We keep being asked to clear sumps, culverts and storage tanks without sending anyone in. I want a remote-controlled tracked dredging robot in the 600 mm class. It drives along the floor, gathers settled sludge and pumps it up a standard 4 inch hose (101.6 mm inside). It works fully submerged (IP68), down to 40 m of water. The water is black, so the operator needs some way to tell how the digging is going, plus a lit picture when backing out along the hoses.

Targets: 130 m³/h of watery sludge against 15 m of head. Stones up to 35 mm go through, and anything that could jam the pump stays out. Each pass should clear at least a 400 mm strip and leave no more than 5 mm on flat concrete. It should drive at 12 m/min and be able to raise its digging end clear of a 250 mm pipe. Without hoses it must go through an opening 700 by 1,800 mm, and it must weigh under 400 kg dry, because it goes in on a small crane. It runs off our surface station: 110 L/min of oil, at up to 21 MPa so that 16 MPa are left at the robot, and 48 V DC, 150 W at most. The 50 m umbilical is 56 mm thick and holds two DN19 hoses, a DN12 drain line, one cable and a 5 mm strain rope. If the 48 V goes off, everything stops. Oil can be anywhere from 2 to 60 °C.

We'll build about 40 a year. We're a plate fabrication and machine shop without a foundry, and site crews must be able to service it with hand tools.

**Design reasoning**

The station decides much of this. Lifting 130 m³/h by 15 m is 0.036 m³/s × 147 kPa = 5.3 kW of water power, and I have 150 W of electricity. Everything that moves runs on oil, and the 48 V only feeds valves, lamps, cameras and controls.

**A flat box under 40 m of water**

Valves and electronics need a body, and flat plate is what we make well. Kept dry at 40 m, it sees 0.39 MPa. A 5 mm floor spanning 300 mm between its supports would reach about 0.5 × 0.39 × 300² / 5² = 700 MPa, three times the yield of S235. Thick plate or a round hull would cost mass and room. I fill the body with oil and hold it 0.3 bar above the water, so the floor sees 54 MPa and 5 mm is enough. Inside are 39 L, less about 5 L of manifold, valves and pipes: 34 L of oil. From 20 °C it grows by 34 × 0.0007 × 40 = 0.95 L at 60 °C and shrinks by 0.43 L at 2 °C. A 1.4 L diaphragm compensator charged with 0.5 L covers the cold, but is 0.05 L short when hot.

The lamp housings do hold air. Their 8 mm toughened glass rests on its rim at a radius of about 48 mm and sees 1.24 × 0.39 × 48² / 8² = 17 MPa, against the 120 that EN 12150 gives toughened float glass.

**Getting sludge in and stones out**

A bare suction mouth digs a hole in settled sludge and then draws water. I use an auger with opposite-handed flights feeding the middle: 160 mm across, on a 60 mm tube, at 135 mm pitch. At 100 r/min both halves can move π/4 × (160² − 60²) × 135 × 2 = 4.7 L a turn, or 28 m³/h of sludge if it runs full. It turns in a shovel with a mouth 499 mm wide. Two wear-steel shoes carry the head, with the auger 10 mm off the floor and a bevelled scraper blade 1 mm off.

The pump could sit on the body, but a 100 mm suction hose would then have to flex at the hinge. I put it on the shovel's deck, over a short chute. The chute's mouth has eight openings of 38 × 38 mm. A 35 mm stone passes, and the depth under the impeller's shroud is 40 + 1.2 = 41.2 mm.

I size the pump for 150 m³/h at 20 m, to leave something for wear. That is 8.2 kW of water power. At an estimated 52 % efficiency it takes 15.7 kW, or 94 N·m at 1,600 r/min. A 50 cm³ gerotor motor, good for 105 N·m, drives the 250 mm impeller directly, through a splined shaft. A flow regulator stops at 85 L/min, so 85 / 0.05 = 1,700 r/min is the ceiling even when the pump draws air.

Volute and impeller are the only pieces we send out to a foundry. They are sand cast in 42CrMo4, which machines soft and is then hardened to about 50 HRC and ground. High-chromium iron would wear longer but is hard from the start. A 1.2 mm stainless shim under the volute sets the vanes' gap, and a thinner one takes up wear.

**Drives inside 600 mm**

An auger motor in line with its shaft would take about 150 mm off the auger or stick out past the tracks. I put it behind the shovel and drive through a 1:1 16B chain in an oil-filled case. The left side plate stands 35 mm further in to make room. At the relief setting, 235 N·m on a 53 mm wheel radius pulls 4.4 kN, against 60 kN to break the chain. A folded 8 mm guard takes the knocks and turns sludge in toward the auger.

The tracks are steel-cored rubber, 130 mm wide on a 510 mm wheelbase. At 400 kg they press 3,900 / (2 × 130 × 510) = 0.03 MPa. A direct motor would need 250 cm³ and would carry the track's pull on its own shaft. A 50 cm³ motor inside the tub with a 5:1 planetary stage in the sprocket hub gives 380 N·m, and two 30210 taper bearings carry the load. On a 115 mm pitch radius that is 3.3 kN a track. Both together can pull more than the robot weighs, so grip gives out first.

In reverse the idler sees twice the track's pull, 6.6 kN, or 8.7 at 16 MPa, though grip ends at about 3.4. Its recoil spring is caged at 6.7 kN: it stands firm in normal driving and yields 7 mm when a stone gets in.

One 40/25 cylinder between the tracks lifts the head; two outside would compete with the tracks for width. At 16 MPa it pushes 20 kN, and its shortest lever is 137 mm, so it gives 2,700 N·m. Head, pump and sludge, about 140 kg at under 450 mm, need 620.

**Making, building, servicing**

At 40 a year, plate is laser-cut, folded and welded: mostly S235 where it folds and S355 where it carries load. Round pieces are turned. The auger's flights are cut flat and pressed to pitch. Welding moves things, so pivot eyes, arm bosses and auger bearing seats are finished in line afterwards. Motors, gear sets, cylinder, valves, tracks, bearings and seals are bought.

After welding, the manifold and valves go in through the lid opening. Then the track frames bolt to the tub and the travel drives are built up from outside. The head is finished on the bench with pump and auger, then pinned on. Last come hoses, lamps, lid and hood. On site, each auger stub draws out with its bearing and seals as one cartridge, and pivots, rollers and idlers take grease from a gun. Welded shoes and a welded blade would need a grinder and a welder there, so three M6 screws hold each shoe and six the blade. A shoe's three shear at 3 × 20 × 0.6 × 700 = 25 kN, and the robot weighs 3.4. The whole of that under the blade's edge pulls each of its screws with 3.4 × 62 / 12 / 6 = 2.9 kN, against 9 at yield. The blade slides out under the auger, and the shoes' rear screws are reached between its flights.

The two feed lines run in 25 mm pipe to the umbilical's mouth, so the DN19 hoses stay nearly straight. The pump's hoses bow across the hinge to take up its swing. The auger's pressure line runs round the lid in 20 mm steel pipe, where the water cools it. The umbilical's rope is anchored to the left tail rail.

**Against the brief**

- Flow, 130 m³/h at 15 m: to be tested. Thick sludge needs more torque, and 105 N·m leaves only 12 % over water, so denser sludge must be pumped slower.
- Stones: 35 mm fits through the 38 mm openings and the impeller, but the rim passes the volute's tongue at 6 mm, where a stone could be caught; to be tested, and if one is, the tongue must be cut back. Long thin pieces can still slip in; missed for those. Any opening for 35 mm stones admits a rod end-on, so the buyer must say whether unscrewing the pump to free one is acceptable.
- Strip: 499 mm mouth, met. It is narrower than the tracks, so passes must overlap.
- Residue: 1 mm blade gap on flat concrete; to be tested. The cylinder locks the head, so it doesn't follow an uneven floor by itself.
- Speed: 15 m/min, or 21 r/min × 5 × 0.05 L × 2 = 10.5 L/min. With pump (85) and auger (12.5) that makes 108 of 110 L/min. Leakage isn't counted, so speed with everything running is to be tested.
- Raising the head: its lowest edge reaches about 280 mm, met.
- Opening: 600 mm wide and 1.57 m long with the head at its furthest, met. The umbilical leaves on the right and must be led through first.
- Mass: estimated at 350 kg dry; to be weighed. It hangs from both arms and a tail eye.
- Depth, 40 m and IP68: the lip seals are rated 10 bar against 3.9; to be tested.
- Oil from 2 to 60 °C: missed when hot, where the compensator is 0.05 L short; a larger one is needed. What cold oil loses in 50 m of hose and drain line has to be worked out for its grade.
- Power: 4.6 A at 24 V is 110 W, about 125 W through the converter. The umbilical's cable adds its loss, so 150 W isn't shown: even without the pins' release valve, its wires may have at most 25 / (150 / 48)² = 2.6 Ω there and back. With a 0.8 A coil like the other valves' it comes to about 147 W before that loss, which is too much; the coil must hold on less current.
- Stop: without 48 V every valve springs to its centre or shut, and check valves hold the head; met on level ground, missed on a slope: the tracks have no brakes and may creep there. The motors leave 300 − 2 × 137 = 26 mm between them in the tub, too little for brakes, so spring-applied pins must lock the sprockets through their six mud holes when the 48 V goes off, at the latest after 12 × 60 / 6 = 120 mm of creep. The pins' room and strength, and a release valve within what the cable leaves of the 25 W, have to be worked out.
- Hose and umbilical: the nozzle is 101.6 mm across, with two 105 mm ribs to hold the hose, and the tail's clamp takes the 56 mm umbilical; met.
- Hand tools: sprockets, pump, auger stubs, shoes and blade unscrew and the tracks lever off, but bearings and bushes are pressed in; missed for those. Each robot goes out with hand-screwed pullers, which have to be tried on every bearing and bush.
- Seeing: both lit cameras look back, but the hood hides the floor straight behind; missed there. The cameras must move back over the hood's rear edge, above the compensator's cover and the hand-line slots, and look down; 230 mm of length are free for that. Their carrier, the cables' way over the hood and a guard against knocks have to be worked out. Digging is judged from the auger's oil pressure, and driving forward is blind.

One more weak spot: the strain rope's terminal holds 14 kN, but I expect the tail rail to yield locally from about 7 kN of side pull. A doubling plate round the rope's hole must bring it up to 14 kN; its size is still to be found.

The model that follows doesn't have the sprockets' pins with their valve, the moved cameras, the larger compensator or the doubling plate yet; they, the pullers' trial and the buyer's answer all come before its release.

design.py (build123d, millimetres) builds the pieces and their assembly, and ends with product, the parts list, where each made piece names the folder of its shop programs. Part 1 of 5:

FILE: design.py
"""Remote-controlled tracked dredging robot, 600 mm class: hydraulic, with an auger head and a 4 inch slurry pump.

x runs toward the head, y to the left, z up; x = 0 is the body's rear wall. Left copies come before right ones.
"""
import math
from functools import cache

from build123d import *


SIDES = (1, -1)
X, Y, Z = Vector(1, 0, 0), Vector(0, 1, 0), Vector(0, 0, 1)
G18, G14, G12, G34 = 9.728, 13.157, 20.955, 26.441  # ISO 228 pipe threads
GLAND_THREAD = 16  # M16 x 1.5, every electric connector
PITCH = {3: 0.5, 4: 0.7, 5: 0.8, 6: 1, 8: 1.25, 10: 1.5, 12: 1.75, GLAND_THREAD: 1.5, G18: 0.907, G14: 1.337, G12: 1.814, G34: 1.814}
CORE = {3: 2.5, 4: 3.3, 5: 4.2, 6: 5, 8: 6.8, 10: 8.5, 12: 10.2, GLAND_THREAD: 14.5, G18: 8.8, G14: 11.8, G12: 19, G34: 24.5}
CLEAR = {3: 3.4, 4: 4.5, 5: 5.5, 6: 6.6, 8: 9, 10: 11, 12: 13.5}
TIGHT, TIGHT_BORE, TIGHT_BALL, PLAY = 0.02, 0.05, 0.015, 0.05  # a taper bearing's seats, m6 and P7; a ball bearing's, m5 and N7; a pin's running fit
SHIM, SQUEEZE = 1, 0.2  # the shim pack that sets a pair of taper bearings; how far a flat gasket is pressed in, as a share of its thickness
BEND_R = {3: 3, 4: 4, 5: 5, 6: 12, 8: 10}  # inner radius for each thickness
CIRCLIP_T, CIRCLIP_GROOVE = 1.5, 1.85  # DIN 471
EDGE_BREAK = 0.3  # cut plates are tumbled or, if over 300 long, brushed by hand; the break is drawn on the large ones that a hand meets

# Body: oil-filled and pressure-compensated, so that its walls carry no depth load
BODY_L, BODY_HALF, WALL = 500, 300, 5
FLOOR_Z, CREASE_Z, SHOULDER = 283, 379, 30
KICK_X, KICK_ANGLE = 462, 60
FRAME_HALF, FRAME_TOP, FRAME_T, OPENING = 190, 443, 20, (390, 276)
LID, LID_T, LID_SINK = (490, 372), 12, 8.5
LID_PITCH, LID_ROWS = (88, 82), (6, 5)
LID_SEAL, LID_SEAL_R, LID_CORD, LID_GROOVE = (408, 296), 26, 5.33, (7, 4.1)
CONNECTOR_Y, CONNECTOR_Z = (122, 0, -122), 405
OIL_PORT_Y, OIL_PORT_Z, FLOOR_DRAIN = (88, -88), 335, (40, 110)  # compensator, the pump motor's case drain, and the body's own plug
SOCKET_Y = (55, -80)  # the pump motor's return and pressure lines
SOCKET, DRAIN_SOCKET = (G12, 30, 24, 8), (G14, 20, 20, 6)  # thread, diameter in the wall, lengths inside and outside
FRONT_DRAIN, SENSOR_PORT = (-25, 400), (190, 398)
FILLER, BLEED, VENT = (-150, 402), (123, 8), (426, 11)  # y and z; y or x and depth under the frame's top
SHELF_Z, SHELF_T = 385, 8
EAR_R, EAR_HOLE = 23, 28  # a plugged hole lets reamer, drift and grease gun reach the head's pivot
RELIEF_AT, RELIEF_SIZE, RELIEF_SCREWS = (645, 205), (90, 90, 70), ((-25, 0), (25, 0))

# Tub between the tracks, mostly
TUB_HALF, TUB_T, TUB_Z = 150, 8, 48
TUB_TAIL = ((60, 215), (-25, 200), (-25, 90), (17, TUB_Z))
TUB_LIP_X, CROSS_X, CROSS_LIP_X, LUG_Z = 170, 380, 330, (110, 196)
BELLY_T, BELLY_SCREWS = 4, [(x, y) for x in (155, 345) for y in (110, -110)]

# Tracks
TRACK_Y, TRACK_W, TRACK_PITCH, TEETH, LINKS = 235, 130, 60, 12, 29
PITCH_R = TEETH * TRACK_PITCH / 2 / math.pi
WHEELBASE = (LINKS - TEETH) * TRACK_PITCH / 2
AXLE_Z, BAND_IN, BAND_OUT, ROOT_R, TIP_R = 133, 107, 121, 97, 120
TRACK_CORE_D, POCKET_R, FLANK_ANGLE, MUD_HOLE_D, MUD_HOLE_R = 18, 9.5, 35, 22, 89
SPROCKET_X, SPROCKET_T = 82, 20
IDLER_X = SPROCKET_X + WHEELBASE
BEAM_GAP, BEAM_T = 92, 8
BEAM_OUT = TRACK_Y + BEAM_GAP / 2 + BEAM_T
ROLLER_X, ROLLER_R, ROLLER_L, ROLLER_WAIST = (267, 351, 435), 40, 91, (40, 26)
ROLLER_Z = AXLE_Z - BAND_IN + ROLLER_R
AXLE_D, SEAL_SEAT, IDLER_L, IDLER_WEB, IDLER_HUB_D = 20, 7.5, 80, 23, 62
POST_X, POST_Z, SADDLE_X, SADDLE_TOP = 210, (52, 200), (314, 446), 186
POST_SCREWS = [(POST_X + 37, z) for z in (82, 170)]
SADDLE_SCREWS = [(x, z) for x in (335, 425) for z in (110, 150)]
IDLER_SLOT, RECOIL = (-24, 6), (-7, 0)  # how far the tension bolt sets the idler, and how far the spring lets it yield
YOKE_X, YOKE_HALF, YOKE_T, BRIDGE_T = 468, BEAM_GAP / 2 - 0.5, 5, 10
SPRING_D, SPRING_WIRE, SPRING_L, SPRING_FREE = 70, 14, 130, 145  # caged at 6.7 kN, over twice the track's rated pull
SEAT_X, SEAT_T, CUP_T, NUT_SOCKET, NUT_SPIGOT, TENSION_BOLT_L, TIE_BOLT_L = 303, 15, 5, (13, 8), 50, 70, 120

# Travel drive, measured outward from the tub's side
SPINDLE_PILOT, SPINDLE_PCD, SPINDLE_FLANGE, SPINDLE_L, CONE_SEAT, COUPLING_POCKET, SUN_WAY = 132, 148, 12, 100, 41, 56, 23
HUB_BEARING = (50, 90, 21.75, 20, 17, 20, 9.4, 15.996, 14.12, -127.99, 143.474)  # 30210: bore, outside, width, cone, cup; rollers, their size, angles, apex and reach
HUB_START, HUB_END, HUB_D, SPROCKET_PCD, RING_PCD, RING_L, HUB_COVER_T = 28.5, 102, 120, 138, 106, 30, 10
FACE_SEAL_Z, FACE_SEAL_RAMP, HUB_NOSE, HOLDER_SEAT, HOLDER_END = 27.5, (97, 95), 110, 70, 35  # metal face seal 80 x 92 x 20
RING_RECESS, OIL_WAY_PCD, OIL_WAY_ANGLE = (95, 2.5), 114, 45
HUB_PLUG_R, HUB_PLUG_SPOT, HUB_PLUG_SINK = 40, 20, 3.5
SPROCKET_SEAT = TRACK_Y - SPROCKET_T / 2 - TUB_HALF - TUB_T
CARRIER_PCD, CARRIER_T, GEAR_W, SINK_M6 = 36, 12, 17, 6.5
DOWEL_D, DOWEL_L, DOWEL_BORE = 8, 20, 4.4  # ISO 8748
MODULE, SUN_TEETH, PLANET_TEETH, RING_TEETH = 1.5, 12, 24, 60
PLANET_AT = MODULE * (SUN_TEETH + PLANET_TEETH) / 2
SAE_PILOT, SAE_BOLTS, SAE_SHAFT, SAE_SHAFT_L, SAE_FLANGE = 82.55, 106.4, 25, 54, 13  # SAE A two-bolt flange
MOTOR_PAD, MOTOR_PORTS = 48, (32, 68)

# Manifold and electrics
MANIFOLD_X, MANIFOLD_SIZE, GASKET_T = 60, (260, 120, 66), 1.5
GASKET_GAP = GASKET_T * (1 - SQUEEZE)
MANIFOLD_Z = FLOOR_Z + WALL + GASKET_GAP
GALLERY_Y, GALLERY_Z, STATIONS, PUMP_PORT_X = 30, 35.5, (35, 85, 135, 185), 237  # stations: auger, lift, left track, right track
VALVE_BOLTS = ((15.5, -20.25), (-15.5, -20.25), (16.25, 20.25), (-16.25, 20.25))  # ISO 4401-03
VALVE_P, VALVE_T, VALVE_AB, VALVE_PORT = (10.4, 1.25), (-10.4, 1.25), (-7.55, 9.95), 7
CROSS_WAY, VALVE_SEAT, COIL_PLUG = 6.5, 22, (78, 76)
SERVICE_Y, FLOOR_WINDOW = (-13, 15.5), (186, 56)
MANIFOLD_SCREWS = [(x, y) for x in (20, 130, 240) for y in (48, -48)]
FEED_D, FEED_STUD_L, FEED_SPOT, FEED_ROLL = 25, 44, (42, 1), (24, 12)  # return and supply: pipe, its coupling, the port's spot face, and how far each hose elbow dips
BOARD_AT, BOARD_SIZE, BOARD_HOLES, BOARD_T, STUD_H = (392, 20), (160, 100), (150, 90), 2.4, 12
COIL_TERMINALS = [(-54 + 13.5 * k, 43) for k in range(9)]
LINE_TERMINALS = {"supply": (-58, -43), "umbilical": (-34, -43), "left lamp": (-6, -43), "right lamp": (22, -43), "sensor": (48, -43)}
CONVERTER_AT, CONVERTER_EARS = (386, -98), 84

# Oil pipes, 20 x 3
PIPE_D, PIPE_WALL, PAD, CLAMP_PITCH, CLAMP_FOOT = 20, 3, (66, 20, 8), 48, 9
RAIL_X, RAIL_R, RAIL_CLAMP_X, RAIL_DOWN, RAIL_END = -62, 55, 255, 89, 510
PIPE_R, PIPE_IN, STUD_L, ELBOW_H, ELBOW_L = 40, 20, 45, 28, 42  # least bend; how deep a pipe sits in a coupling; straight and square couplings
SOCKET_Z = MANIFOLD_Z + MANIFOLD_SIZE[2] + ELBOW_H
LOOP_W, LOOP_LEG, LOOP_STEP = BODY_L - SOCKET[2] - ELBOW_H - MANIFOLD_X - PUMP_PORT_X, 80, SOCKET_Y[0] - GALLERY_Y

# Tail, hood and lamps
TAIL_Y, TAIL_T, TAIL_X, TAIL_TOP = 144, 8, -279, 326
TAIL_FLOOR_X, TAIL_FLOOR_SLOPE = (22, -160, -255), 25  # front edge, fold and rear edge
UMBILICAL, UMBILICAL_D = (-237, 292), 56
GRIP_W, GRIP_L, GRIP_PITCH, GRIP_GAP, GROMMET_D = 30, 104, 80, 4, 63
ROPE_ANCHOR, LIFTING_EYE = (-266, 257), (-240, 355)
COMPENSATOR_Z, COMPENSATOR_SIZE, COMPENSATOR_SCREWS = 286, (280, 140, 44), (130, 70)
HOOD_T, HOOD_TOP, HOOD_X, HOOD_HALF, HOOD_CHAMFER, HOOD_FOLDS, FACE_LEAN = 3, 408, (-314, -249), 143, 26, (34, 42), 9
HOOD_SET_BACK, FACE_H, FACE_HALF = 13, 190, (170, 217)
HOOD_SCREWS = {10: (24, 32), 8: (24, 120)}
TOP_PLATE, TOP_HOLE_Y, TRIM_T = (58, 164), 56, 4
COVER_V, COVER_SIZE, COVER_SCREWS, COVER_SLOT, COVER_SLOT_V, COVER_SLOT_DEEP = -75, (184, 130), (158, 104), (110, 16), -30, 1.5
EYE_AT, EYE_SLOT = (130, -110), (26, 14)
LAMP_AT, LAMP_L, LAMP_D, LAMP_BACK, BEZEL_T, BEZEL_PCD = (-95, 147, 415), 75, 132, 16, 9, 121
WINDOW_D, WINDOW_T, LAMP_SCREW_Y, LAMP_PORT, LAMP_FOOT_X, BRACKET_T = 104, 8, 30, 31, -62, 6
WINDOW_SEAT = LAMP_L - WINDOW_T - 0.3  # the bezel stands clear of the glass
CAMERA_L, CAMERA_PCD, LED_BOARD_D, LED_BOARD_HOLE, LED_BOARD_T, LED_TERMINAL = 36, 30, 84, 21, 1.6, (-34, 0)

# Head, sized as it lies on the floor; it stands lifted by HEAD_LIFT
PIVOT, HEAD_LIFT, RAM_STROKE, LIFT_RANGE = (538, 355), 15, 150, (-19.7, 28.4)  # the range is the cylinder's whole stroke
ARM_Y, ARM_T, BOSS_L, LUG_T, LUG_PLAY, PIVOT_PIN, RAM_PIN, KEEPER, PIN_HEAD = 267, 10, 35, 10, 1, 25, 20, 7, 6
ARM_BUSH, WIPER_W = (32, 25), 4  # outside and length
CASE_INSET = 35  # the left side plate stands in, so that the chain case keeps within the body's width
SHOVEL_Y, SHOVEL_HALF, SHOVEL_LEFT = -CASE_INSET / 2, ARM_Y - CASE_INSET / 2, ARM_Y - CASE_INSET
SPACER_X, SPACER_Z, WELD_LAND = (862, 932), (177, 249), 7  # between the left arm and its side plate
RAM_BASE, RAM_EYE, RAM_CLOSED, RAM_EYE_W, RAM_PORTS, RAM_PORT_H = (420, 160), (760, 120), 325, 25, (46, 224), 35
SIDE_T, DECK_Z, DECK_T, DECK_FRONT, BACK_X, ARM_END = 10, 174, 6, 1080, 903, 950
BACK_Z, LIP_ANGLE, LIP_L, BLADE_W, BLADE_T, BLADE_LAND = (18, 136), 22, 32, 62, 6, 1  # the shovel's back folds forward at both heights
SHOE_X, SHOE_H, SHOE_T = (985, 1082), 26, 16
SHOE_SCREWS, BLADE_SCREWS = [(x, 17) for x in (1003, 1041, 1065)], [(12, y) for y in range(-200, 201, 80)]  # on the left, the first shoe screw ends under the chain case's gasket and the others clear of it
GRATE_LOW, GRATE_SLOTS, GRATE_GAP, GRATE_BAR, CROSS_BAR, GRATE_DEEP = 38, 4, 38, 8, 6, 25  # square openings, smaller than the impeller's 41 mm passage
CROSS_BAR_DEEP = 8  # what passes the lower openings also passes between the cross bar and the chute's slope
GRATE_Z, GRATE_Y = (GRATE_LOW, GRATE_LOW + 2 * GRATE_GAP + CROSS_BAR), [k * (GRATE_GAP + GRATE_BAR) for k in (-1, 0, 1)]
CHUTE = ((BACK_X, GRATE_Z[0] - WALL), (866, GRATE_Z[0] - WALL), (834, 142), (834, DECK_Z))
CHUTE_HALF, COWL_X = (GRATE_SLOTS * (GRATE_GAP + GRATE_BAR) - GRATE_BAR) / 2, BACK_X + DECK_Z - BACK_Z[1]
SKID_Y, SKID_T, SKIRT_T, SKIRT_Y, SKIRT_SIZE, SKIRT_PITCH, SKIRT_Z = -221, 8, 6, 170, (150, 76), 56, 70
ARM_SCREW, ARM_ANODE, SIDE_ANODES = (641, 356), (741, 239), ((1010, 205), (953, 272))
AUGER, AUGER_D, AUGER_PITCH, CORE_D, CORE_WALL, FLIGHT_T, FLIGHT_START = (997, 90), 160, 135, 60, 5, 8, 12
STUB_D, STUB_SEAT, STUB_IN, CROSS_BOLT_Y, CROSS_BOLT_HOLE, CROSS_BOLT_FLOAT = 35, 30, 157, 183, 10.2, 4
BOSS_D, BOSS_PILOT, BOSS_PCD, BOSS_FLANGE, BOSS_COVER_T, BOSS_SPOT_D, BOSS_SPOT, SEAL_RIB = 104, 76, 90, 8, 9, 108, 1, (-18.5, -16.5)
SEAL_BORE, SEAL_W, GREASE_ROOM, MAZE_L, MAZE_GAP = 52, 7, 4, 8, (0.5, 2)  # the labyrinth ahead of the seals: its length, and its gaps across and along
BOSS_SEAT, BOSS_NOSE = SHOVEL_HALF + SIDE_T - BOSS_SPOT, SEAL_RIB[0] - SEAL_W - GREASE_ROOM - MAZE_L
AUGER_END, AUGER_HUB_L, HUB_COLLAR = BOSS_SEAT + BOSS_NOSE - MAZE_GAP[1], 75, 8
AUGER_HALF, HUB_TIP = AUGER_END - HUB_COLLAR, AUGER_END + MAZE_GAP[1] + MAZE_L
CHAIN_LINKS, CHAIN_OUT = 26, 28  # ISO 606 16B-1: 4.4 kN at the relief setting, against 60 kN to break it
CHAIN_WHEEL_PITCH, CHAIN_WHEEL_ROLLER, CHAIN_WHEEL_N, CHAIN_WHEEL_T, CHAIN_WHEEL_OD = 25.4, 15.88, 13, 16.2, 117.3  # chain, teeth, their width and tips
CHAIN_WHEEL_HUB, CHAIN_WHEEL_L, SET_SCREW_Z, SET_SCREW_L = 60, 36, 13, 12  # a hub on both sides
CHAIN_C = (CHAIN_LINKS - CHAIN_WHEEL_N) * CHAIN_WHEEL_PITCH / 2 - 0.4  # slack that outlasts the laser's tolerance
AUGER_MOTOR = (AUGER[0] - CHAIN_C, AUGER[1])
CASE_R, CASE_WALL, CASE_H, CASE_FLOOR, CASE_GASKET_T, CASE_SINK, CASE_PORT_X = 79.5, 13, 54, 6, 1, 8, 48
RUNNER_X, RUNNER_Z, RUNNER_T, SHARE_ANGLE, SHARE_H = (810, 1074), 1, 8, 30, 152  # the steel guard under and ahead of the chain case
GUARD_SLOPE, GUARD_LEG, GUARD_SHORT_LEG, POST_Y, UNION_Y = 30, 290, 70, 112, -162

# Slurry pump, measured up from the volute's rim
PUMP_X, WEAR_T, EYE_D, VANE_GAP = 904, 8, 124, 1.2
TONGUE_R, SCROLL_STEP, SCROLL_H, CAST_WALL, DRAFT = 131, 20, 53, 10, 1.5
PORT_AT, PORT_D, PORT_TOP, PORT_PCD, PORT_FLANGE = (-88, -150), 101.6, 110, 134, (122, 122, 15)
NOZZLE_H, NOZZLE_BORE, NOZZLE_RIB_D, NOZZLE_SEATS = 96, 92, 105, ((28, 54), (60, 86))
PUMP_EARS = ((161, 66), (59, 177), (-154, 129), (-183, 90), (-200, -74), (59, -142), (157, -52))
EAR_H, PAD_TOP, HOUSING_PCD, HOUSING_D, HOUSING_FLANGE, HOUSING_SPIGOT = 20, 66, 136, 114, (71, 89), 84
OIL_SPOT, OIL_TURN = (16, 1), 60  # the flat under a G1/8 collar, and the side of the housing that it lies on
PLATE_PILOT, PLATE_GROOVE, SEAT_D, SEAT_Z, SEAL_L = 100, (96.2, 58, 61.3), 50, (56, 63), 18
LEAD_IN, LEAD_IN_ANGLE = 2.5, 20  # ISO 3601-2, where the seal plate's O-ring enters the volute
IMPELLER_D, VANES, VANE_T, SHROUD_Z, SHROUD_TOP, IMPELLER_TOP, IMPELLER_HUB_Z, IMPELLER_BORE = 250, 4, 9, 40, 47, 51, 15, 30
VANE_LINE = ((52, 0), (84, -45), (IMPELLER_D / 2 - 3, -77))  # radius and angle of a vane's nose, middle and tip
BALANCE_PCD, BACK_VANES, BACK_VANE_R = 116, 8, (42, 116)
PUMP_BEARING = (35, 72, 18.25, 17, 15, 17, 8.7, 13.856, 11.931, -117.359, 129.395)  # 30207
COLLAR_Z, BEARING_RIB = (SEAT_Z[1] + SEAL_L, 84), 12  # back to back, the bearings' load centres lie 43 apart
RIB_Z = (COLLAR_Z[1] + PUMP_BEARING[2], COLLAR_Z[1] + PUMP_BEARING[2] + BEARING_RIB)
PUMP_CLIP_Z = RIB_Z[1] + PUMP_BEARING[2] + SHIM
PUMP_SHAFT_TOP, PUMP_GROOVE = PUMP_CLIP_Z + 4.5, 33
PUMP_MOTOR_PILOT, PUMP_MOTOR_PCD, PUMP_MOTOR_H, PUMP_MOTOR_SINK = 80, 98, 72, 4  # ISO 3019-2 spigot
SPLINES, SPLINE_ROOT, SPLINE_TIP, SPLINE_W, SPLINE_L = 6, 18, 22, 5, 32  # ISO 14
PUMP_MOTOR_Z = PUMP_SHAFT_TOP + 6.5
PUMP_MOTOR_PAD, PUMP_MOTOR_PORTS, PUMP_MOTOR_DRAIN = 62, ((18, 50), (-18, 22)), 56
PUMP_MOTOR_TURN = -130  # its ports look toward the nozzle, so that the hoses to them pass behind it in long bends
KEY_W, KEY_H, KEY_L, KEY_SUNK = 8, 7, 32, 4  # DIN 6885

# Hose ends: thread, hexagon, hose, radius of the stem's bend
SERVICE, MOTOR_LINE, PUMP_LINE, SUPPLY_LINE = (G14, 19, 14, 15), (G12, 27, 14, 15), (G12, 27, 21, 24), (None, 36, 27, 30)
DRAIN_LINE, JUMPER_D = (G14, 19, 18, 20), 20
ARCH_ROLL, ARCH_DIP, DRAIN_ROLL = (40, 100), (50, 100), (85, -70)  # how far the hose ends to the pump's motor are turned from the upright


def sin(degrees):
    return math.sin(math.radians(degrees))


def cos(degrees):
    return math.cos(math.radians(degrees))


def tan(degrees):
    return math.tan(math.radians(degrees))


def facing(at, way, across=None):
    """The place at a point, with its z along way and its x along across."""
    return Location(Plane(origin=at, z_dir=way, x_dir=across))


def outward(side, x, y, z):
    """A place on the left or right side whose z points away from the middle."""
    return facing((x, side * y, z), Y * side, X)


def circle(count, diameter, start=0, z=0):
    return [Rot(0, 0, start + 360 * k / count) * Pos(diameter / 2, 0, z) for k in range(count)]


def corners(length, width):
    return [(a * length / 2, b * width / 2) for a in SIDES for b in SIDES]


def folded(plane, a, b, thickness, angle):
    """The underside of the flange that a bend along a-b leads to; the flange lies left of a-b, and a positive angle folds up."""
    start, end = plane.from_local_coords(a), plane.from_local_coords(b)
    axis = BEND_R[thickness] + thickness if angle > 0 else -BEND_R[thickness]
    return Plane(facing(start, plane.z_dir, end - start) * Pos(0, 0, axis) * Rot(angle, 0, 0) * Pos(0, 0, -axis))


FLIP = Rot(180, 0, 0)
UP_Y = Rot(0, 0, 90)
TUB_OUT = TUB_HALF + TUB_T
DRIVES = [outward(s, SPROCKET_X, TUB_OUT, AXLE_Z) for s in SIDES]
LID_MID = Pos(BODY_L / 2, 0, FRAME_TOP)
LID_SCREWS = [((i - (LID_ROWS[0] - 1) / 2) * LID_PITCH[0], (j - (LID_ROWS[1] - 1) / 2) * LID_PITCH[1])
              for i in range(LID_ROWS[0]) for j in range(LID_ROWS[1]) if i in (0, LID_ROWS[0] - 1) or j in (0, LID_ROWS[1] - 1)]
MANIFOLD = Pos(MANIFOLD_X, 0, MANIFOLD_Z)
RAIL_PADS = [facing((RAIL_CLAMP_X, s * (BODY_HALF - RAIL_DOWN * cos(SHOULDER)), CREASE_Z + RAIL_DOWN * sin(SHOULDER)),
                    (0, s * sin(SHOULDER), cos(SHOULDER)), (0, cos(SHOULDER), -s * sin(SHOULDER))) for s in SIDES]
_, RAIL_Y, RAIL_Z = (RAIL_PADS[0] * Pos(0, 0, PAD[2] + PIPE_D / 2)).position
RELIEF = Pos(*RELIEF_AT, SHELF_Z + SHELF_T)
LAMPS = [facing((LAMP_AT[0], s * LAMP_AT[1], LAMP_AT[2]), -X, Z) for s in SIDES]

HOOD_ROOF = Plane.XY.offset(HOOD_TOP - HOOD_T)
HOOD_EDGE = ((HOOD_X[0], HOOD_HALF), (HOOD_X[1], HOOD_HALF))
HOOD_SLANT = folded(HOOD_ROOF, *HOOD_EDGE, HOOD_T, -HOOD_FOLDS[0])
HOOD_HIP = ((-HOOD_SET_BACK, HOOD_CHAMFER), (HOOD_X[1] - HOOD_X[0] + 4, HOOD_CHAMFER))
HOOD_SIDE = folded(HOOD_SLANT, *HOOD_HIP, HOOD_T, -HOOD_FOLDS[1])
FACE = facing((HOOD_SIDE.origin.X, 0, (HOOD_SIDE.origin + HOOD_SIDE.z_dir * HOOD_T).Z), (-cos(FACE_LEAN), 0, sin(FACE_LEAN)), -Y)

HEAD = Pos(PIVOT[0], 0, PIVOT[1]) * Rot(0, -HEAD_LIFT, 0) * Pos(-PIVOT[0], 0, -PIVOT[1])
SHOVEL = HEAD * Pos(0, SHOVEL_Y, 0)
SIDE_OUT = SHOVEL_HALF + SIDE_T
DECK_TOP = DECK_Z + DECK_T
PUMP = HEAD * Pos(PUMP_X, 0, DECK_TOP + WEAR_T + VANE_GAP)
CASE_SCREWS = [(x, s * (CASE_R - CASE_WALL / 2)) for x in (-CHAIN_C / 2 + 15, 0, CHAIN_C / 2 - 15) for s in SIDES] + [(s * (CHAIN_C / 2 + CASE_R - CASE_WALL / 2), 0) for s in SIDES]
GUARD_WAY, MOTOR_PORT_WAY = Vector(cos(GUARD_SLOPE), 0, sin(GUARD_SLOPE)), Vector(-sin(GUARD_SLOPE), 0, cos(GUARD_SLOPE))
GUARD_Y = (SHOVEL_LEFT - MOTOR_PORTS[0], MOTOR_PORTS[0] - ARM_Y)
GUARD_TOP = Vector(AUGER_MOTOR[0], 0, AUGER_MOTOR[1]) + MOTOR_PORT_WAY * (MOTOR_PAD + ELBOW_H) + GUARD_WAY * GUARD_LEG
RAM_FOOT, RAM_TIP = Vector(RAM_BASE[0], 0, RAM_BASE[1]), (HEAD * Pos(RAM_EYE[0], 0, RAM_EYE[1])).position
RAM_WAY, RAM_OUT = (RAM_TIP - RAM_FOOT).normalized(), (RAM_TIP - RAM_FOOT).length - RAM_CLOSED
RAM = facing(RAM_FOOT, RAM_WAY.cross(Y), RAM_WAY)


# ---------------------------------------------------------------- features


class Outline(BaseSketchObject):
    """A closed outline through points (x, y), or (x, y, r) where the corner is rounded."""

    def __init__(self, *points, mode=Mode.ADD):
        ends, edges = [], []
        for before, here, after in zip(points[-1:] + points[:-1], points, points[1:] + points[:1]):
            p, r = Vector(*here[:2]), here[2] if len(here) > 2 else 0
            u, v = (Vector(*before[:2]) - p).normalized(), (Vector(*after[:2]) - p).normalized()
            half = u.get_angle(v) / 2
            ends.append((p + u * (r / tan(half)), p + (u + v).normalized() * (r / sin(half) - r), p + v * (r / tan(half))) if r else (p, None, p))
        for (a, middle, b), (following, _, _) in zip(ends, ends[1:] + ends[:1]):
            if middle is not None:
                edges.append(Edge.make_three_point_arc(a, middle, b))
            if (following - b).length > 1e-6:
                edges.append(Edge.make_line(b, following))
        face = Face(Wire(edges))
        super().__init__(face if face.normal_at().Z > 0 else -face, mode=mode)


class Strip(Outline):
    """The section of a bent sheet: the points are the corners of its outer face, and the metal lies to their left."""

    def __init__(self, thickness, *points, mode=Mode.ADD):
        p = [Vector(*q) for q in points]
        left = [Z.cross(b - a).normalized() for a, b in zip(p, p[1:])]
        shifts = [(a + b) * (thickness / (1 + a.dot(b))) for a, b in zip(left[:1] + left, left + left[-1:])]
        bent = [0] + [1] * (len(p) - 2) + [0]
        outer = [(q.X, q.Y, k * (BEND_R[thickness] + thickness)) for q, k in zip(p, bent)]
        inner = [((q + s).X, (q + s).Y, k * BEND_R[thickness]) for q, s, k in zip(p, shifts, bent)]
        super().__init__(*outer, *inner[::-1], mode=mode)


class Profile(Outline):
    """Half the section of a round piece, through points (diameter, z), or (diameter, z, c) where the corner has a chamfer."""

    def __init__(self, *points, mode=Mode.ADD):
        p, out = [Vector(q[0] / 2, q[1]) for q in points], []
        for k, q in enumerate(points):
            cut = [p[k] + (n - p[k]).normalized() * q[2] for n in (p[k - 1], p[(k + 1) % len(p)])] if len(q) > 2 else [p[k]]
            out += [(c.X, c.Y) for c in cut]
        super().__init__(*out, mode=mode)


class Bend(BasePartObject):
    """The rounded part of the bend that folded() describes."""

    def __init__(self, plane, a, b, thickness, angle):
        start, end, up = plane.from_local_coords(a), plane.from_local_coords(b), plane.z_dir
        edge = Face(Wire.make_polygon([start, end, end + up * thickness, start + up * thickness]))
        axis = Axis(start + up * (BEND_R[thickness] + thickness if angle > 0 else -BEND_R[thickness]), (end - start) * angle)
        super().__init__(Solid.revolve(edge, abs(angle), axis))


class Bore(BasePartObject):
    """A round hole down from the present place, through points (diameter, depth)."""

    def __init__(self, *steps):
        points = [(0, 0, 0), *((d / 2, 0, -z) for d, z in steps)] + ([(0, 0, -steps[-1][1])] if steps[-1][0] else [])
        super().__init__(Solid.revolve(Face(Wire.make_polygon(points)), 360, Axis.Z), mode=Mode.SUBTRACT)


class Through(Bore):
    def __init__(self, d, depth):
        super().__init__((d, 0), (d, depth))


class Drilled(Bore):
    def __init__(self, d, depth):
        super().__init__((d, 0), (d, depth), (0, depth + 0.3 * d))


class Tapped(Bore):
    """A blind thread; its core is drilled three pitches deeper, or to the depth given."""

    def __init__(self, d, depth, drilled=None):
        drilled = drilled or depth + round(3 * PITCH[d])
        super().__init__((d, 0), (d, depth), (CORE[d], depth), (CORE[d], drilled), (0, drilled + 0.3 * CORE[d]))


class Counterbored(Bore):
    def __init__(self, d, sunk, depth):
        wide = {5: 10, 6: 11, 8: 15}[d]
        super().__init__((wide, 0), (wide, sunk), (CLEAR[d], sunk), (CLEAR[d], depth))


class Rod(BasePartObject):
    """A round or hexagonal length along z, from z0 to z1."""

    def __init__(self, size, z0, z1, hexagon=False, mode=Mode.ADD):
        rim = [(size / 2 / cos(30) * cos(60 * k), size / 2 / cos(30) * sin(60 * k), z0) for k in range(6)]
        super().__init__(Solid.extrude(Face(Wire.make_polygon(rim)), Z * (z1 - z0)) if hexagon else Solid.make_cylinder(size / 2, z1 - z0, Plane.XY.offset(z0)), mode=mode)


class Block(BasePartObject):
    def __init__(self, x, y, z, mode=Mode.ADD):
        super().__init__(Solid.make_box(x[1] - x[0], y[1] - y[0], z[1] - z[0], Plane(origin=(x[0], y[0], z[0]))), mode=mode)


def cut_edges(sheet):
    """The long, straight, square edges of a plate; a chamfer runs on from them round its corners and bends."""
    normals = {}
    for face in sheet.faces():
        for edge in face.edges().filter_by(GeomType.LINE).filter_by(lambda e: e.length > 30):
            normals.setdefault(edge, []).append(face.normal_at(edge @ 0.5))
    return ShapeList(edge for edge, ways in normals.items() if abs(ways[0].dot(ways[-1])) < 0.1)


def turned(*points):
    """A piece that is nothing but its profile."""
    with BuildPart() as piece:
        with BuildSketch(Plane.XZ):
            Profile(*points)
        revolve(axis=Axis.Z)
    return piece.part


# ---------------------------------------------------------------- body and tub


def shoulder_inside(y):
    """Height of the shoulder's underside."""
    return CREASE_Z + (BODY_HALF - y) * tan(SHOULDER) - WALL / cos(SHOULDER)


def make_body_pan():
    top, half, kick = FRAME_TOP - FRAME_T, BODY_HALF - WALL, FLOOR_Z + (BODY_L - KICK_X) * tan(KICK_ANGLE)
    rim = [(half, FLOOR_Z - 1), (half, shoulder_inside(half), BEND_R[WALL]), (FRAME_HALF, shoulder_inside(FRAME_HALF)), (FRAME_HALF, top)]
    connector, socket, drain = [d / 2 + 0.25 for d in (GLAND_THREAD, SOCKET[1], DRAIN_SOCKET[1])]
    with BuildPart() as pan:
        with BuildSketch(Plane.XZ):
            Strip(WALL, (0, FRAME_TOP), (0, FLOOR_Z), (KICK_X, FLOOR_Z), (BODY_L, kick), (BODY_L, FRAME_TOP))
        extrude(amount=BODY_HALF, both=True)
        with BuildSketch(Plane.YZ):
            Outline(*rim, *[(-p[0], *p[1:]) for p in rim[::-1]])
        extrude(amount=BODY_L, mode=Mode.INTERSECT)
        with BuildSketch(Plane.YZ):  # rear wall: connectors, oil ports, glands of the supply and return
            with Locations(*[(y, CONNECTOR_Z) for y in CONNECTOR_Y]):
                Circle(connector)
            with Locations(*[(y, OIL_PORT_Z) for y in OIL_PORT_Y]):
                Circle(drain)
            with Locations(*[(s * GALLERY_Y, MANIFOLD_Z + GALLERY_Z) for s in SIDES]):
                Circle(41.5 / 2)  # the glands find their place on the pipes
        extrude(amount=WALL, mode=Mode.SUBTRACT)
        with BuildSketch(Plane.YZ.offset(BODY_L)):  # front wall: pump lines, case drain, filler, sensor
            with Locations(*[(y, SOCKET_Z) for y in SOCKET_Y]):
                Circle(socket)
            with Locations(FRONT_DRAIN, FILLER):
                Circle(drain)
            with Locations(SENSOR_PORT):
                Circle(connector)
        extrude(amount=-WALL, mode=Mode.SUBTRACT)
        with BuildSketch(Plane.XY.offset(FLOOR_Z)):  # the manifold's ports look down into the tub
            with Locations((MANIFOLD_X + sum(STATIONS) / len(STATIONS), 0)):
                RectangleRounded(*FLOOR_WINDOW, 10)
            with Locations(*[(MANIFOLD_X + x, y) for x, y in MANIFOLD_SCREWS]):
                Circle(CLEAR[8] / 2)
            with Locations(FLOOR_DRAIN):
                Circle(drain)
        extrude(amount=WALL, mode=Mode.SUBTRACT)
    return pan.part


def body_side(side, broken):
    edge, ear_top = FRAME_HALF + WALL * sin(SHOULDER), CREASE_Z - 9
    with BuildPart() as plate:
        with BuildSketch(Plane.YZ):
            Strip(WALL, (BODY_HALF, FLOOR_Z), (BODY_HALF, CREASE_Z), (edge, CREASE_Z + (BODY_HALF - edge) * tan(SHOULDER)))
        extrude(amount=BODY_L + 60)
        with BuildSketch(Plane.XZ):  # the side runs on as an ear, arched over the track
            with BuildLine():
                ThreePointArc((KICK_X + 5, FLOOR_Z), (497, 327), (556, 344))
                Polyline((556, 344), (546, ear_top), (BODY_L, ear_top), (BODY_L, FRAME_TOP), (0, FRAME_TOP), (0, FLOOR_Z), (KICK_X + 5, FLOOR_Z))
            make_face()
        extrude(amount=-BODY_HALF, mode=Mode.INTERSECT)
        with Locations(outward(1, PIVOT[0], BODY_HALF, PIVOT[1])):  # the eye lies beyond the fold's end, and stays flat
            Rod(2 * EAR_R, -WALL, 0)
            Through(EAR_HOLE, WALL)
        if broken:
            chamfer(cut_edges(plate.part), EDGE_BREAK)
        if side < 0:
            mirror(about=Plane.XZ, mode=Mode.REPLACE)
    return plate.part


def make_left_body_side(broken=True):
    return body_side(1, broken)


def make_right_body_side(broken=True):
    return body_side(-1, broken)


def make_lid_frame():
    with BuildPart() as frame:
        with BuildSketch():
            Rectangle(BODY_L, 2 * FRAME_HALF)
            RectangleRounded(*OPENING, 17, mode=Mode.SUBTRACT)
        extrude(amount=-FRAME_T)
        chamfer(frame.faces().sort_by(Axis.Z)[-1].edges(), EDGE_BREAK)
        with Locations(*LID_SCREWS):
            Tapped(8, 11)
        with Locations(facing((BODY_L / 2, BLEED[0], -BLEED[1]), X)):  # the body is filled nose up, until oil runs from here
            Tapped(G18, 11, (BODY_L - OPENING[0]) / 2 + 1)
        with Locations(*[facing((VENT[0] - BODY_L / 2, s * FRAME_HALF, -VENT[1]), Y * s) for s in SIDES]):  # the air under the shoulders gets out here
            Through(7, FRAME_HALF - OPENING[1] / 2 + 1)
    return frame.part


def make_lid():
    with BuildPart() as lid:
        with BuildSketch():
            RectangleRounded(*LID, 5)
        extrude(amount=LID_T)
        chamfer(lid.faces().sort_by(Axis.Z)[-1].edges(), 1.5)
        chamfer(lid.faces().sort_by(Axis.Z)[0].edges(), EDGE_BREAK)
        with Locations(*[(x, y, LID_T) for x, y in LID_SCREWS]):
            Counterbored(8, LID_SINK, LID_T)
        chamfer(lid.faces().sort_by(Axis.Z)[-1].inner_wires().edges(), EDGE_BREAK)
        with BuildSketch():  # O-ring groove
            for grow, mode in ((LID_GROOVE[0], Mode.ADD), (-LID_GROOVE[0], Mode.SUBTRACT)):
                RectangleRounded(LID_SEAL[0] + grow, LID_SEAL[1] + grow, LID_SEAL_R + grow / 2, mode=mode)
        extrude(amount=LID_GROOVE[1], mode=Mode.SUBTRACT)
    return lid.part


def make_tub_side():
    with BuildPart() as plate:
        with BuildSketch(Plane.XZ):
            Outline((80, FLOOR_Z), *[(*p, 10) for p in TUB_TAIL], (430, TUB_Z, 10), (KICK_X + 8, 90, 10), (KICK_X + 8, 240, 10), (KICK_X - 12, FLOOR_Z))
            with Locations((SPROCKET_X, AXLE_Z)):
                Circle(SPINDLE_PILOT / 2 + 0.2, mode=Mode.SUBTRACT)
                with PolarLocations(SPINDLE_PCD / 2, 8, 22.5):
                    Circle(8 / 2, mode=Mode.SUBTRACT)
            with Locations(*POST_SCREWS, *SADDLE_SCREWS):
                Circle(CLEAR[8] / 2, mode=Mode.SUBTRACT)
        extrude(amount=TUB_T / 2, both=True)
    return plate.part


def make_tub_back():
    with BuildPart() as back:
        with BuildSketch(Plane.XZ):
            Strip(WALL, *TUB_TAIL, (TUB_LIP_X, TUB_Z))
        extrude(amount=TUB_HALF, both=True)
        with Locations(*[(x, y, TUB_Z + WALL) for x, y in BELLY_SCREWS[:2]]):
            Through(CLEAR[8], WALL)
        with Locations(*[(MANIFOLD_X + x, y, TUB_Z + WALL) for x, y in MANIFOLD_SCREWS[:2]]):  # drains, and the driver's way to the manifold's screws
            Through(22, WALL)
    return back.part


def make_cross_member():  # carries the lift cylinder
    with BuildPart() as member:
        with BuildSketch(Plane.XZ):
            Strip(TUB_T, (CROSS_LIP_X, TUB_Z), (CROSS_X, TUB_Z), (CROSS_X, FLOOR_Z))
        extrude(amount=TUB_HALF, both=True)
        with BuildSketch(Plane.YZ.offset(CROSS_X)):  # way of the hoses
            with Locations((0, 235)):
                RectangleRounded(240, 64, 20)
        extrude(amount=-TUB_T, mode=Mode.SUBTRACT)
        with Locations(*[(x, y, TUB_Z + TUB_T) for x, y in BELLY_SCREWS[2:]]):
            Through(8, TUB_T)
    return member.part


def make_cross_rib(broken=True):  # two carry the cylinder's 20 kN out to the tub's sides
    with BuildPart() as rib:
        with BuildSketch():
            Outline((0, -TUB_HALF), (18, -TUB_HALF), (45, -40, 40), (45, 40, 40), (18, TUB_HALF), (0, TUB_HALF))
        extrude(amount=TUB_T)
        if broken:  # its back stays square for the weld
            chamfer(cut_edges(rib.part).filter_by(lambda e: e.center().X > 1), EDGE_BREAK)
    return rib.part


def make_belly_plate():
    with BuildPart() as plate:
        with BuildSketch():
            with Locations(((TUB_LIP_X + CROSS_LIP_X) / 2, 0)):
                RectangleRounded(CROSS_LIP_X - TUB_LIP_X + 60, 2 * TUB_HALF - 10, 10)
                with GridLocations(0, 80, 1, 3):  # drains
                    SlotOverall(100, 12, mode=Mode.SUBTRACT)
            with Locations(*BELLY_SCREWS):
                Circle(CLEAR[8] / 2, mode=Mode.SUBTRACT)
        extrude(amount=-BELLY_T)
    return plate.part


def lug(points, pin_at, pin):
    """A plate with a reamed eye, and the thread for the pin's keeper screw above it."""
    with BuildPart() as plate:
        with BuildSketch(Plane.XZ):
            Outline(*points)
            with Locations(pin_at):
                Circle(pin / 2, mode=Mode.SUBTRACT)
                with Locations((0, pin / 2 + KEEPER)):
                    Circle(6 / 2, mode=Mode.SUBTRACT)
        extrude(amount=LUG_T / 2, both=True)
    return plate.part


def make_pivot_lug():
    return lug([(BODY_L, 415), (BODY_L, 349), (BODY_L + 16, 328, 10), (566, 328, 26), (566, 415, 26)], PIVOT, PIVOT_PIN)


def make_cylinder_lug():
    return lug([(CROSS_X, LUG_Z[1]), (CROSS_X, LUG_Z[0]), (412, LUG_Z[0]), (440, 142, 19), (440, 178, 19), (410, LUG_Z[1])], RAM_BASE, RAM_PIN)


def make_valve_shelf():
    with BuildPart() as shelf:
        with BuildSketch():
            Outline((BODY_L, 105), (545, 105, 15), (595, 158, 15), (688, 158, 8), (688, 245, 8), (602, 245, 15), (545, 165, 15), (BODY_L, 165))
            with Locations(*[(RELIEF_AT[0] + x, RELIEF_AT[1] + y) for x, y in RELIEF_SCREWS]):
                Circle(CLEAR[8] / 2, mode=Mode.SUBTRACT)
        extrude(amount=SHELF_T)
    return shelf.part


def weld_socket(thread, d, inside, outside):
    return turned((thread, -inside), (d, -inside, 0.5), (d, 0), (d + 6, 0), (d + 6, outside, 1), (thread, outside))


def make_wall_socket():  # G1/2 through
    return weld_socket(*SOCKET)


def make_drain_socket():  # G1/4 through
    return weld_socket(*DRAIN_SOCKET)


def make_pad():
    with BuildPart() as pad:
        with BuildSketch():
            RectangleRounded(*PAD[:2], 3)
            with GridLocations(CLAMP_PITCH, 0, 2, 1):
                Circle(6 / 2, mode=Mode.SUBTRACT)
        extrude(amount=PAD[2])
    return pad.part


def make_pipe_clamp():
    r, gap = PIPE_D / 2, 1  # its feet stand clear of the pad, so that the screws squeeze the pipe
    with BuildPart() as clamp:
        with BuildSketch(Plane.XZ):
            half = [(PAD[0] / 2, gap), (PAD[0] / 2, CLAMP_FOOT, 2), (r + 8, CLAMP_FOOT), (r + 8, PIPE_D + 8, r + 8)]
            Outline(*half, *[(-p[0], *p[1:]) for p in half[::-1]], (-r, gap), (-r, PIPE_D, r), (r, PIPE_D, r), (r, gap))
        extrude(amount=PAD[1] / 2, both=True)
        with Locations(*[(s * CLAMP_PITCH / 2, 0, CLAMP_FOOT) for s in SIDES]):
            Through(CLEAR[6], CLAMP_FOOT)
    return clamp.part


def pipe(points, radius):
    with BuildPart() as tube:
        with BuildLine() as path:
            FilletPolyline(*points, radius=radius)
        with BuildSketch(Plane(origin=points[0], z_dir=Vector(points[1]) - Vector(points[0]))):
            Circle(PIPE_D / 2)
            Circle(PIPE_D / 2 - PIPE_WALL, mode=Mode.SUBTRACT)
        sweep(path=path.wire())
    return tube.part


RAIL_PATH = [(RELIEF_AT[0] - RELIEF_SIZE[0] / 2 - STUD_L + PIPE_IN, RAIL_Y, 0), (RAIL_X, RAIL_Y, 0), (RAIL_X, -RAIL_Y, 0), (RAIL_END, -RAIL_Y, 0)]
GUARD_PATH = [(ELBOW_L - PIPE_IN - GUARD_LEG, GUARD_Y[0], 0), (0, GUARD_Y[0], 0), (0, UNION_Y + 3, 0)]
GUARD_BEND_PATH = [(0, UNION_Y - 3, 0), (0, GUARD_Y[1], 0), (-GUARD_SHORT_LEG, GUARD_Y[1], 0)]
LOOP_PATH = [(0, -LOOP_STEP, 0), (0, LOOP_LEG, 0), (LOOP_W, LOOP_LEG, 0), (LOOP_W, 0, 0)]


def make_rail_pipe():  # the auger's oil line, which the water cools on its way round the lid
    return pipe(RAIL_PATH, RAIL_R)


def make_guard_pipe():  # the same line, over the head
    return pipe(GUARD_PATH, PIPE_R)


def make_guard_bend():
    return pipe(GUARD_BEND_PATH, PIPE_R)


def make_pump_pipe():  # from the manifold to the front wall; both ends enter their couplings together
    return pipe(LOOP_PATH, PIPE_R)


# ---------------------------------------------------------------- valves and electrics


GALLERY_ENDS = [facing((x, s * GALLERY_Y, GALLERY_Z), way, Z) for x, way in ((0, -X), (MANIFOLD_SIZE[0], X)) for s in SIDES]


def make_manifold():
    length, width, height = MANIFOLD_SIZE
    down = height - GALLERY_Z
    with BuildPart() as block:
        Block((0, length), (-width / 2, width / 2), (0, height))
        with Locations(*GALLERY_ENDS[:2]):  # pressure gallery on the right, return on the left
            Tapped(G34, 20)
            Through(CORE[G12], length)
        with Locations(*GALLERY_ENDS[2:]):
            Through(G12, 18)
        with Locations(*GALLERY_ENDS):  # flats for the captive seals
            Through(*FEED_SPOT)
        with Locations(*[(PUMP_PORT_X, s * GALLERY_Y, height) for s in SIDES]):
            Tapped(G12, 15, down)
        for x in STATIONS:  # ISO 4401-03 mounting faces
            with Locations(*[(x + u, v, height) for u, v in VALVE_BOLTS]):
                Tapped(5, 10)
            with Locations(*[(x + u, v, height) for u, v in (VALVE_P, VALVE_T)]):
                Drilled(VALVE_PORT, down + 2)
            with Locations(*[(x, v, height) for v in VALVE_AB]):
                Drilled(VALVE_PORT, height - 16)
            with Locations(*[facing((x, y, 0), -Z) for y in SERVICE_Y]):
                Tapped(G14, 13, 21)
            for side, (u, v) in zip((-1, 1), (VALVE_P, VALVE_T)):
                with Locations(facing((x + u, side * width / 2, GALLERY_Z), Y * side)):
                    Tapped(G18, 10, width / 2 - GALLERY_Y)
                    Drilled(CROSS_WAY, width / 2 - side * v)
        with Locations(*[facing((x, y, 0), -Z) for x, y in MANIFOLD_SCREWS]):
            Tapped(8, 16)
    return block.part


def make_manifold_gasket():
    with BuildPart() as gasket:
        with BuildSketch():
            with Locations((MANIFOLD_SIZE[0] / 2, 0)):
                RectangleRounded(*MANIFOLD_SIZE[:2], 3)
            with Locations((sum(STATIONS) / len(STATIONS), 0)):
                RectangleRounded(*FLOOR_WINDOW, 10, mode=Mode.SUBTRACT)
            with Locations(*MANIFOLD_SCREWS):
                Circle(CLEAR[8] / 2, mode=Mode.SUBTRACT)
        extrude(amount=-GASKET_T)
    return gasket.part


HOSE_NECK = 14  # from a hose end's seat to where its stem may bend
FEED_L = MANIFOLD_X + FEED_SPOT[1] - FEED_STUD_L + PIPE_IN - UMBILICAL[0] - HOSE_NECK - SUPPLY_LINE[3]


def make_feed_pipe():  # it leads a gallery out through the rear wall to the umbilical's mouth, so that the thick hoses run nearly straight
    with BuildPart() as tube:
        Rod(FEED_D, 0, FEED_L)
        Rod(FEED_D - 2 * PIPE_WALL, 0, FEED_L, mode=Mode.SUBTRACT)
    return tube.part


def make_control_board():
    with BuildPart() as board:
        with BuildSketch():
            Rectangle(*BOARD_SIZE)
            with Locations(*corners(*BOARD_HOLES)):
                Circle(3.2 / 2, mode=Mode.SUBTRACT)
        extrude(amount=BOARD_T)
    return board.part

# ---------------------------------------------------------------- tail, hood and lamps


def make_tail_rail(broken=True):  # the umbilical passes the right one's eye; the left one's takes the recovery rope, and the small hole the umbilical's strain rope
    with BuildPart() as rail:
        with BuildSketch(Plane.XZ):
            Outline((45, FLOOR_Z), (0, FLOOR_Z), (0, TAIL_TOP), (-92, TAIL_TOP, 20), (-120, 346, 8), (-165, 324, 50), (-200, 345, 8), (TAIL_X, 345),
                    (TAIL_X, 245), (TAIL_FLOOR_X[2] - 3, 226, 8), (TAIL_FLOOR_X[1], 271, 20), (45, 271, 5))
            with Locations(UMBILICAL):
                Circle(GROMMET_D / 2 + 0.5, mode=Mode.SUBTRACT)
            with Locations(ROPE_ANCHOR):
                Circle(CLEAR[8] / 2, mode=Mode.SUBTRACT)
        extrude(amount=TAIL_T / 2, both=True)
        if broken:
            chamfer(rail.edges().filter_by(Plane.XZ), EDGE_BREAK)
    return rail.part


def make_tail_floor():  # it carries the ropes' side pull, 14 kN, into the body's floor, and sheds sludge at the back
    front, fold, rear = TAIL_FLOOR_X
    with BuildPart() as floor:
        with BuildSketch(Plane.XZ):
            Strip(WALL, (front, FLOOR_Z), (fold, FLOOR_Z), (rear, FLOOR_Z - (fold - rear) * tan(TAIL_FLOOR_SLOPE)))
        extrude(amount=TAIL_Y - TAIL_T / 2, both=True)
    return floor.part


def make_lifting_eye():  # the third leg of the sling, with the arms' windows; it leads up between the lamps
    x, z = LIFTING_EYE
    with BuildPart() as eye:
        with BuildSketch(Plane.XZ):
            Outline((TAIL_X, 285), (TAIL_X + 12, 285), (TAIL_X + 20, z - 20, 10), (x + 19, z - 20, 19), (x + 19, z + 19, 19), (TAIL_X, z + 19))
            with Locations(LIFTING_EYE):
                Circle(17 / 2, mode=Mode.SUBTRACT)  # a 2 t shackle's pin
        extrude(amount=LUG_T / 2, both=True)
    return eye.part


def make_tail_plate():  # carries hood, umbilical clamp and compensator
    web = Plane(origin=(TAIL_X - WALL, 0, 0), x_dir=Y, z_dir=X)
    top, foot = [HOOD_SIDE.from_local_coords((0, v, -WALL - BEND_R[WALL])) for v in (14, 152)]
    edges = [((top.Y, top.Z), (foot.Y, foot.Z)), ((-foot.Y, foot.Z), (-top.Y, top.Z))]
    with BuildPart() as plate:
        with BuildSketch(web):
            Outline(*edges[0], *edges[1])
            with Locations((-TAIL_Y - TAIL_T / 2 - GRIP_W / 2, UMBILICAL[1])):
                with GridLocations(0, GRIP_PITCH, 1, 2):
                    Circle(CLEAR[8] / 2, mode=Mode.SUBTRACT)
            with Locations((0, COMPENSATOR_Z)):
                with Locations((OIL_PORT_Y[0], 0)):
                    Circle(15, mode=Mode.SUBTRACT)
                with Locations(*corners(*COMPENSATOR_SCREWS)):
                    Circle(CLEAR[8] / 2, mode=Mode.SUBTRACT)
        extrude(amount=WALL)
        for a, b in edges:
            Bend(web, a, b, WALL, -90)
            with BuildSketch(folded(web, a, b, WALL, -90)):
                Outline((0, 0), (math.dist(a, b), 0), (math.dist(a, b), 32, 6), (0, 32, 6))
            extrude(amount=WALL)
        for d, at in HOOD_SCREWS.items():
            with Locations(*hood_screw_places(at, 0)):
                Through(CLEAR[d], WALL)
    return plate.part


def hood_screw_places(at, out):
    p, way = HOOD_SIDE.from_local_coords((*at, out)), HOOD_SIDE.z_dir
    return [facing((p.X, s * p.Y, p.Z), (0, s * way.Y, way.Z)) for s in SIDES]


def make_umbilical_clamp():  # one half; the two stand apart, so that the screws squeeze grommet and sleeve
    with BuildPart() as half:
        with BuildSketch():
            Outline((GRIP_GAP / 2, -GRIP_L / 2), (UMBILICAL[0] - TAIL_X, -GRIP_L / 2, 3), (UMBILICAL[0] - TAIL_X, GRIP_L / 2, 3), (GRIP_GAP / 2, GRIP_L / 2))
            Circle(GROMMET_D / 2 - 0.5, mode=Mode.SUBTRACT)
        extrude(amount=GRIP_W / 2, both=True)
        with Locations(*[facing((UMBILICAL[0] - TAIL_X, s * GRIP_PITCH / 2, 0), X) for s in SIDES]):
            Through(CLEAR[8], UMBILICAL[0] - TAIL_X)
    return half.part


class TopHoles(BaseSketchObject):
    """Two holes and a slot, for a light mast; the hood is not for lifting."""

    def __init__(self):
        with BuildSketch(mode=Mode.PRIVATE) as holes:
            with GridLocations(0, 2 * TOP_HOLE_Y, 1, 2):
                Circle(13 / 2)
            SlotOverall(26, 13)
        super().__init__(holes.sketch, mode=Mode.SUBTRACT)


def make_hood(broken=True):
    lean = tan(FACE_LEAN) * sin(sum(HOOD_FOLDS))
    hip = math.dist(*HOOD_HIP)
    with BuildPart() as hood:
        Bend(HOOD_ROOF, *HOOD_EDGE, HOOD_T, -HOOD_FOLDS[0])
        with BuildSketch(HOOD_SLANT):
            Outline((0, 0), (HOOD_X[1] - HOOD_X[0], 0), *HOOD_HIP[::-1])
        extrude(amount=HOOD_T)
        Bend(HOOD_SLANT, *HOOD_HIP, HOOD_T, -HOOD_FOLDS[1])
        with BuildSketch(HOOD_SIDE):  # the side, notched for the umbilical
            Outline((0, 0), (hip, 0), (hip + 8, 11), (107, 52, 6), (45, 92, 34), (107, 170, 8), (143, 178, 8), (204, 226, 2), (-193 * lean, 193))
            for d, at in HOOD_SCREWS.items():
                with Locations(at):
                    Circle(CLEAR[d] / 2, mode=Mode.SUBTRACT)
        extrude(amount=HOOD_T)
        mirror(about=Plane.XZ)
        with BuildSketch(HOOD_ROOF):
            with Locations((sum(HOOD_X) / 2, 0)):
                Rectangle(HOOD_X[1] - HOOD_X[0], 2 * HOOD_HALF)
                TopHoles()
        extrude(amount=HOOD_T)
        if broken:
            chamfer(cut_edges(hood.part), EDGE_BREAK)
    return hood.part


def make_hood_face(broken=True):
    lip = ((-163, 0), (163, 0))
    with BuildPart() as face:
        with BuildSketch():
            Outline((-FACE_HALF[0], 0), (-FACE_HALF[1], -FACE_H, 3), (FACE_HALF[1], -FACE_H, 3), (FACE_HALF[0], 0))
            with Locations(*[(s * 146, -FACE_H) for s in SIDES]):
                RectangleRounded(14, 26, 3, mode=Mode.SUBTRACT)
            with Locations(*[(s * EYE_AT[0], EYE_AT[1]) for s in SIDES]):
                SlotOverall(*EYE_SLOT, rotation=90, mode=Mode.SUBTRACT)
            with Locations((0, COVER_V)):
                RectangleRounded(136, 90, 10, mode=Mode.SUBTRACT)  # window to check and flush the compensator
                with Locations(*corners(*COVER_SCREWS)):
                    Circle(CLEAR[6] / 2, mode=Mode.SUBTRACT)
        extrude(amount=HOOD_T)
        Bend(Plane.XY, *lip, HOOD_T, -35)
        with BuildSketch(folded(Plane.XY, *lip, HOOD_T, -35)):
            Outline((0, 0), (math.dist(*lip), 0), (math.dist(*lip) - 21, 18.5), (21, 18.5))
        extrude(amount=HOOD_T)
        if broken:
            chamfer(cut_edges(face.part), EDGE_BREAK)
    return face.part


def make_hood_top_plate():
    with BuildPart() as plate:
        with BuildSketch():
            RectangleRounded(*TOP_PLATE, 3)
            TopHoles()
        extrude(amount=TRIM_T)
    return plate.part


def make_eye_pad():  # doubles the face round a slot for a hand line
    with BuildPart() as pad:
        with BuildSketch():
            SlotOverall(66, 42, rotation=90)
            SlotOverall(*EYE_SLOT, rotation=90, mode=Mode.SUBTRACT)
        extrude(amount=TRIM_T)
    return pad.part


def make_face_cover():
    with BuildPart() as cover:
        with BuildSketch():
            RectangleRounded(*COVER_SIZE, 12)
            with Locations(*corners(*COVER_SCREWS)):
                Circle(CLEAR[6] / 2, mode=Mode.SUBTRACT)
        extrude(amount=TRIM_T)
        with BuildSketch(Plane.XY.offset(TRIM_T)):  # recess of the rating plate
            with Locations((0, COVER_SLOT_V)):
                RectangleRounded(*COVER_SLOT, 5.5)
        extrude(amount=-COVER_SLOT_DEEP, mode=Mode.SUBTRACT)
    return cover.part


def make_lamp_bracket():
    foot = TAIL_TOP + PAD[2]
    with BuildPart() as bracket:
        with BuildSketch(Plane.XZ):
            Strip(BRACKET_T, (LAMP_AT[0], LAMP_AT[2] + 11), (LAMP_AT[0], foot), (LAMP_FOOT_X + 13, foot))
        extrude(amount=LAMP_SCREW_Y + 10, both=True)
        with BuildSketch(Plane.YZ.offset(LAMP_AT[0])):
            with Locations(*[(s * LAMP_SCREW_Y, LAMP_AT[2]) for s in SIDES]):
                Circle(CLEAR[6] / 2)
            with Locations((0, LAMP_AT[2])):  # a fork, which slides on past the fitted connector
                SlotCenterToCenter(2 * LAMP_PORT, 30, rotation=90)
        extrude(amount=BRACKET_T, mode=Mode.SUBTRACT)
        with Locations(*[(LAMP_FOOT_X, s * CLAMP_PITCH / 2, foot + BRACKET_T) for s in SIDES]):
            Through(CLEAR[6], BRACKET_T)
    return bracket.part


def make_lamp_housing():
    seat = LAMP_L - WINDOW_T
    with BuildPart() as housing:
        with BuildSketch(Plane.XZ):
            Profile((0, 0), (90, 0, 1), (90, 16), (108, seat), (LAMP_D, seat, 0.5), (LAMP_D, LAMP_L, 0.5), (WINDOW_D + 4, LAMP_L, 0.4), (WINDOW_D + 4, LAMP_L - 3.3),
                    (WINDOW_D + 0.3, LAMP_L - 3.3), (WINDOW_D + 0.3, WINDOW_SEAT), (88, WINDOW_SEAT, 0.4), (88, LAMP_BACK + CAMERA_L - 6), (80, LAMP_BACK + 8), (80, LAMP_BACK), (0, LAMP_BACK))
        revolve(axis=Axis.Z)
        with Locations(*circle(6, BEZEL_PCD, 30, LAMP_L)):
            Through(4, WINDOW_T)
        with Locations((0, 0, LAMP_BACK)):  # the camera's stud
            Tapped(6, 9)
        with Locations(*[Pos(0, s * LAMP_SCREW_Y, 0) * FLIP for s in SIDES]):
            Tapped(6, 10)
        with Locations((-LAMP_PORT, 0, LAMP_BACK)):
            Through(GLAND_THREAD, LAMP_BACK)
    return housing.part


def make_lamp_bezel():
    with BuildPart() as bezel:
        with BuildSketch(Plane.XZ):
            Profile((WINDOW_D - 5, 0), (LAMP_D, 0, 0.5), (LAMP_D, BEZEL_T, 1), (WINDOW_D + 6, BEZEL_T), (WINDOW_D - 5, 2))
        revolve(axis=Axis.Z)
        with Locations(*circle(6, BEZEL_PCD, 30, BEZEL_T)):
            Bore((7.5, 0), (7.5, 4.5), (CLEAR[4], 4.5), (CLEAR[4], BEZEL_T))
    return bezel.part


def make_lamp_board():
    with BuildPart() as board:
        with BuildSketch():
            Circle(LED_BOARD_D / 2)
            Circle(LED_BOARD_HOLE / 2, mode=Mode.SUBTRACT)
            with PolarLocations(CAMERA_PCD / 2, 3):
                Circle(3.2 / 2, mode=Mode.SUBTRACT)
        extrude(amount=LED_BOARD_T)
    return board.part
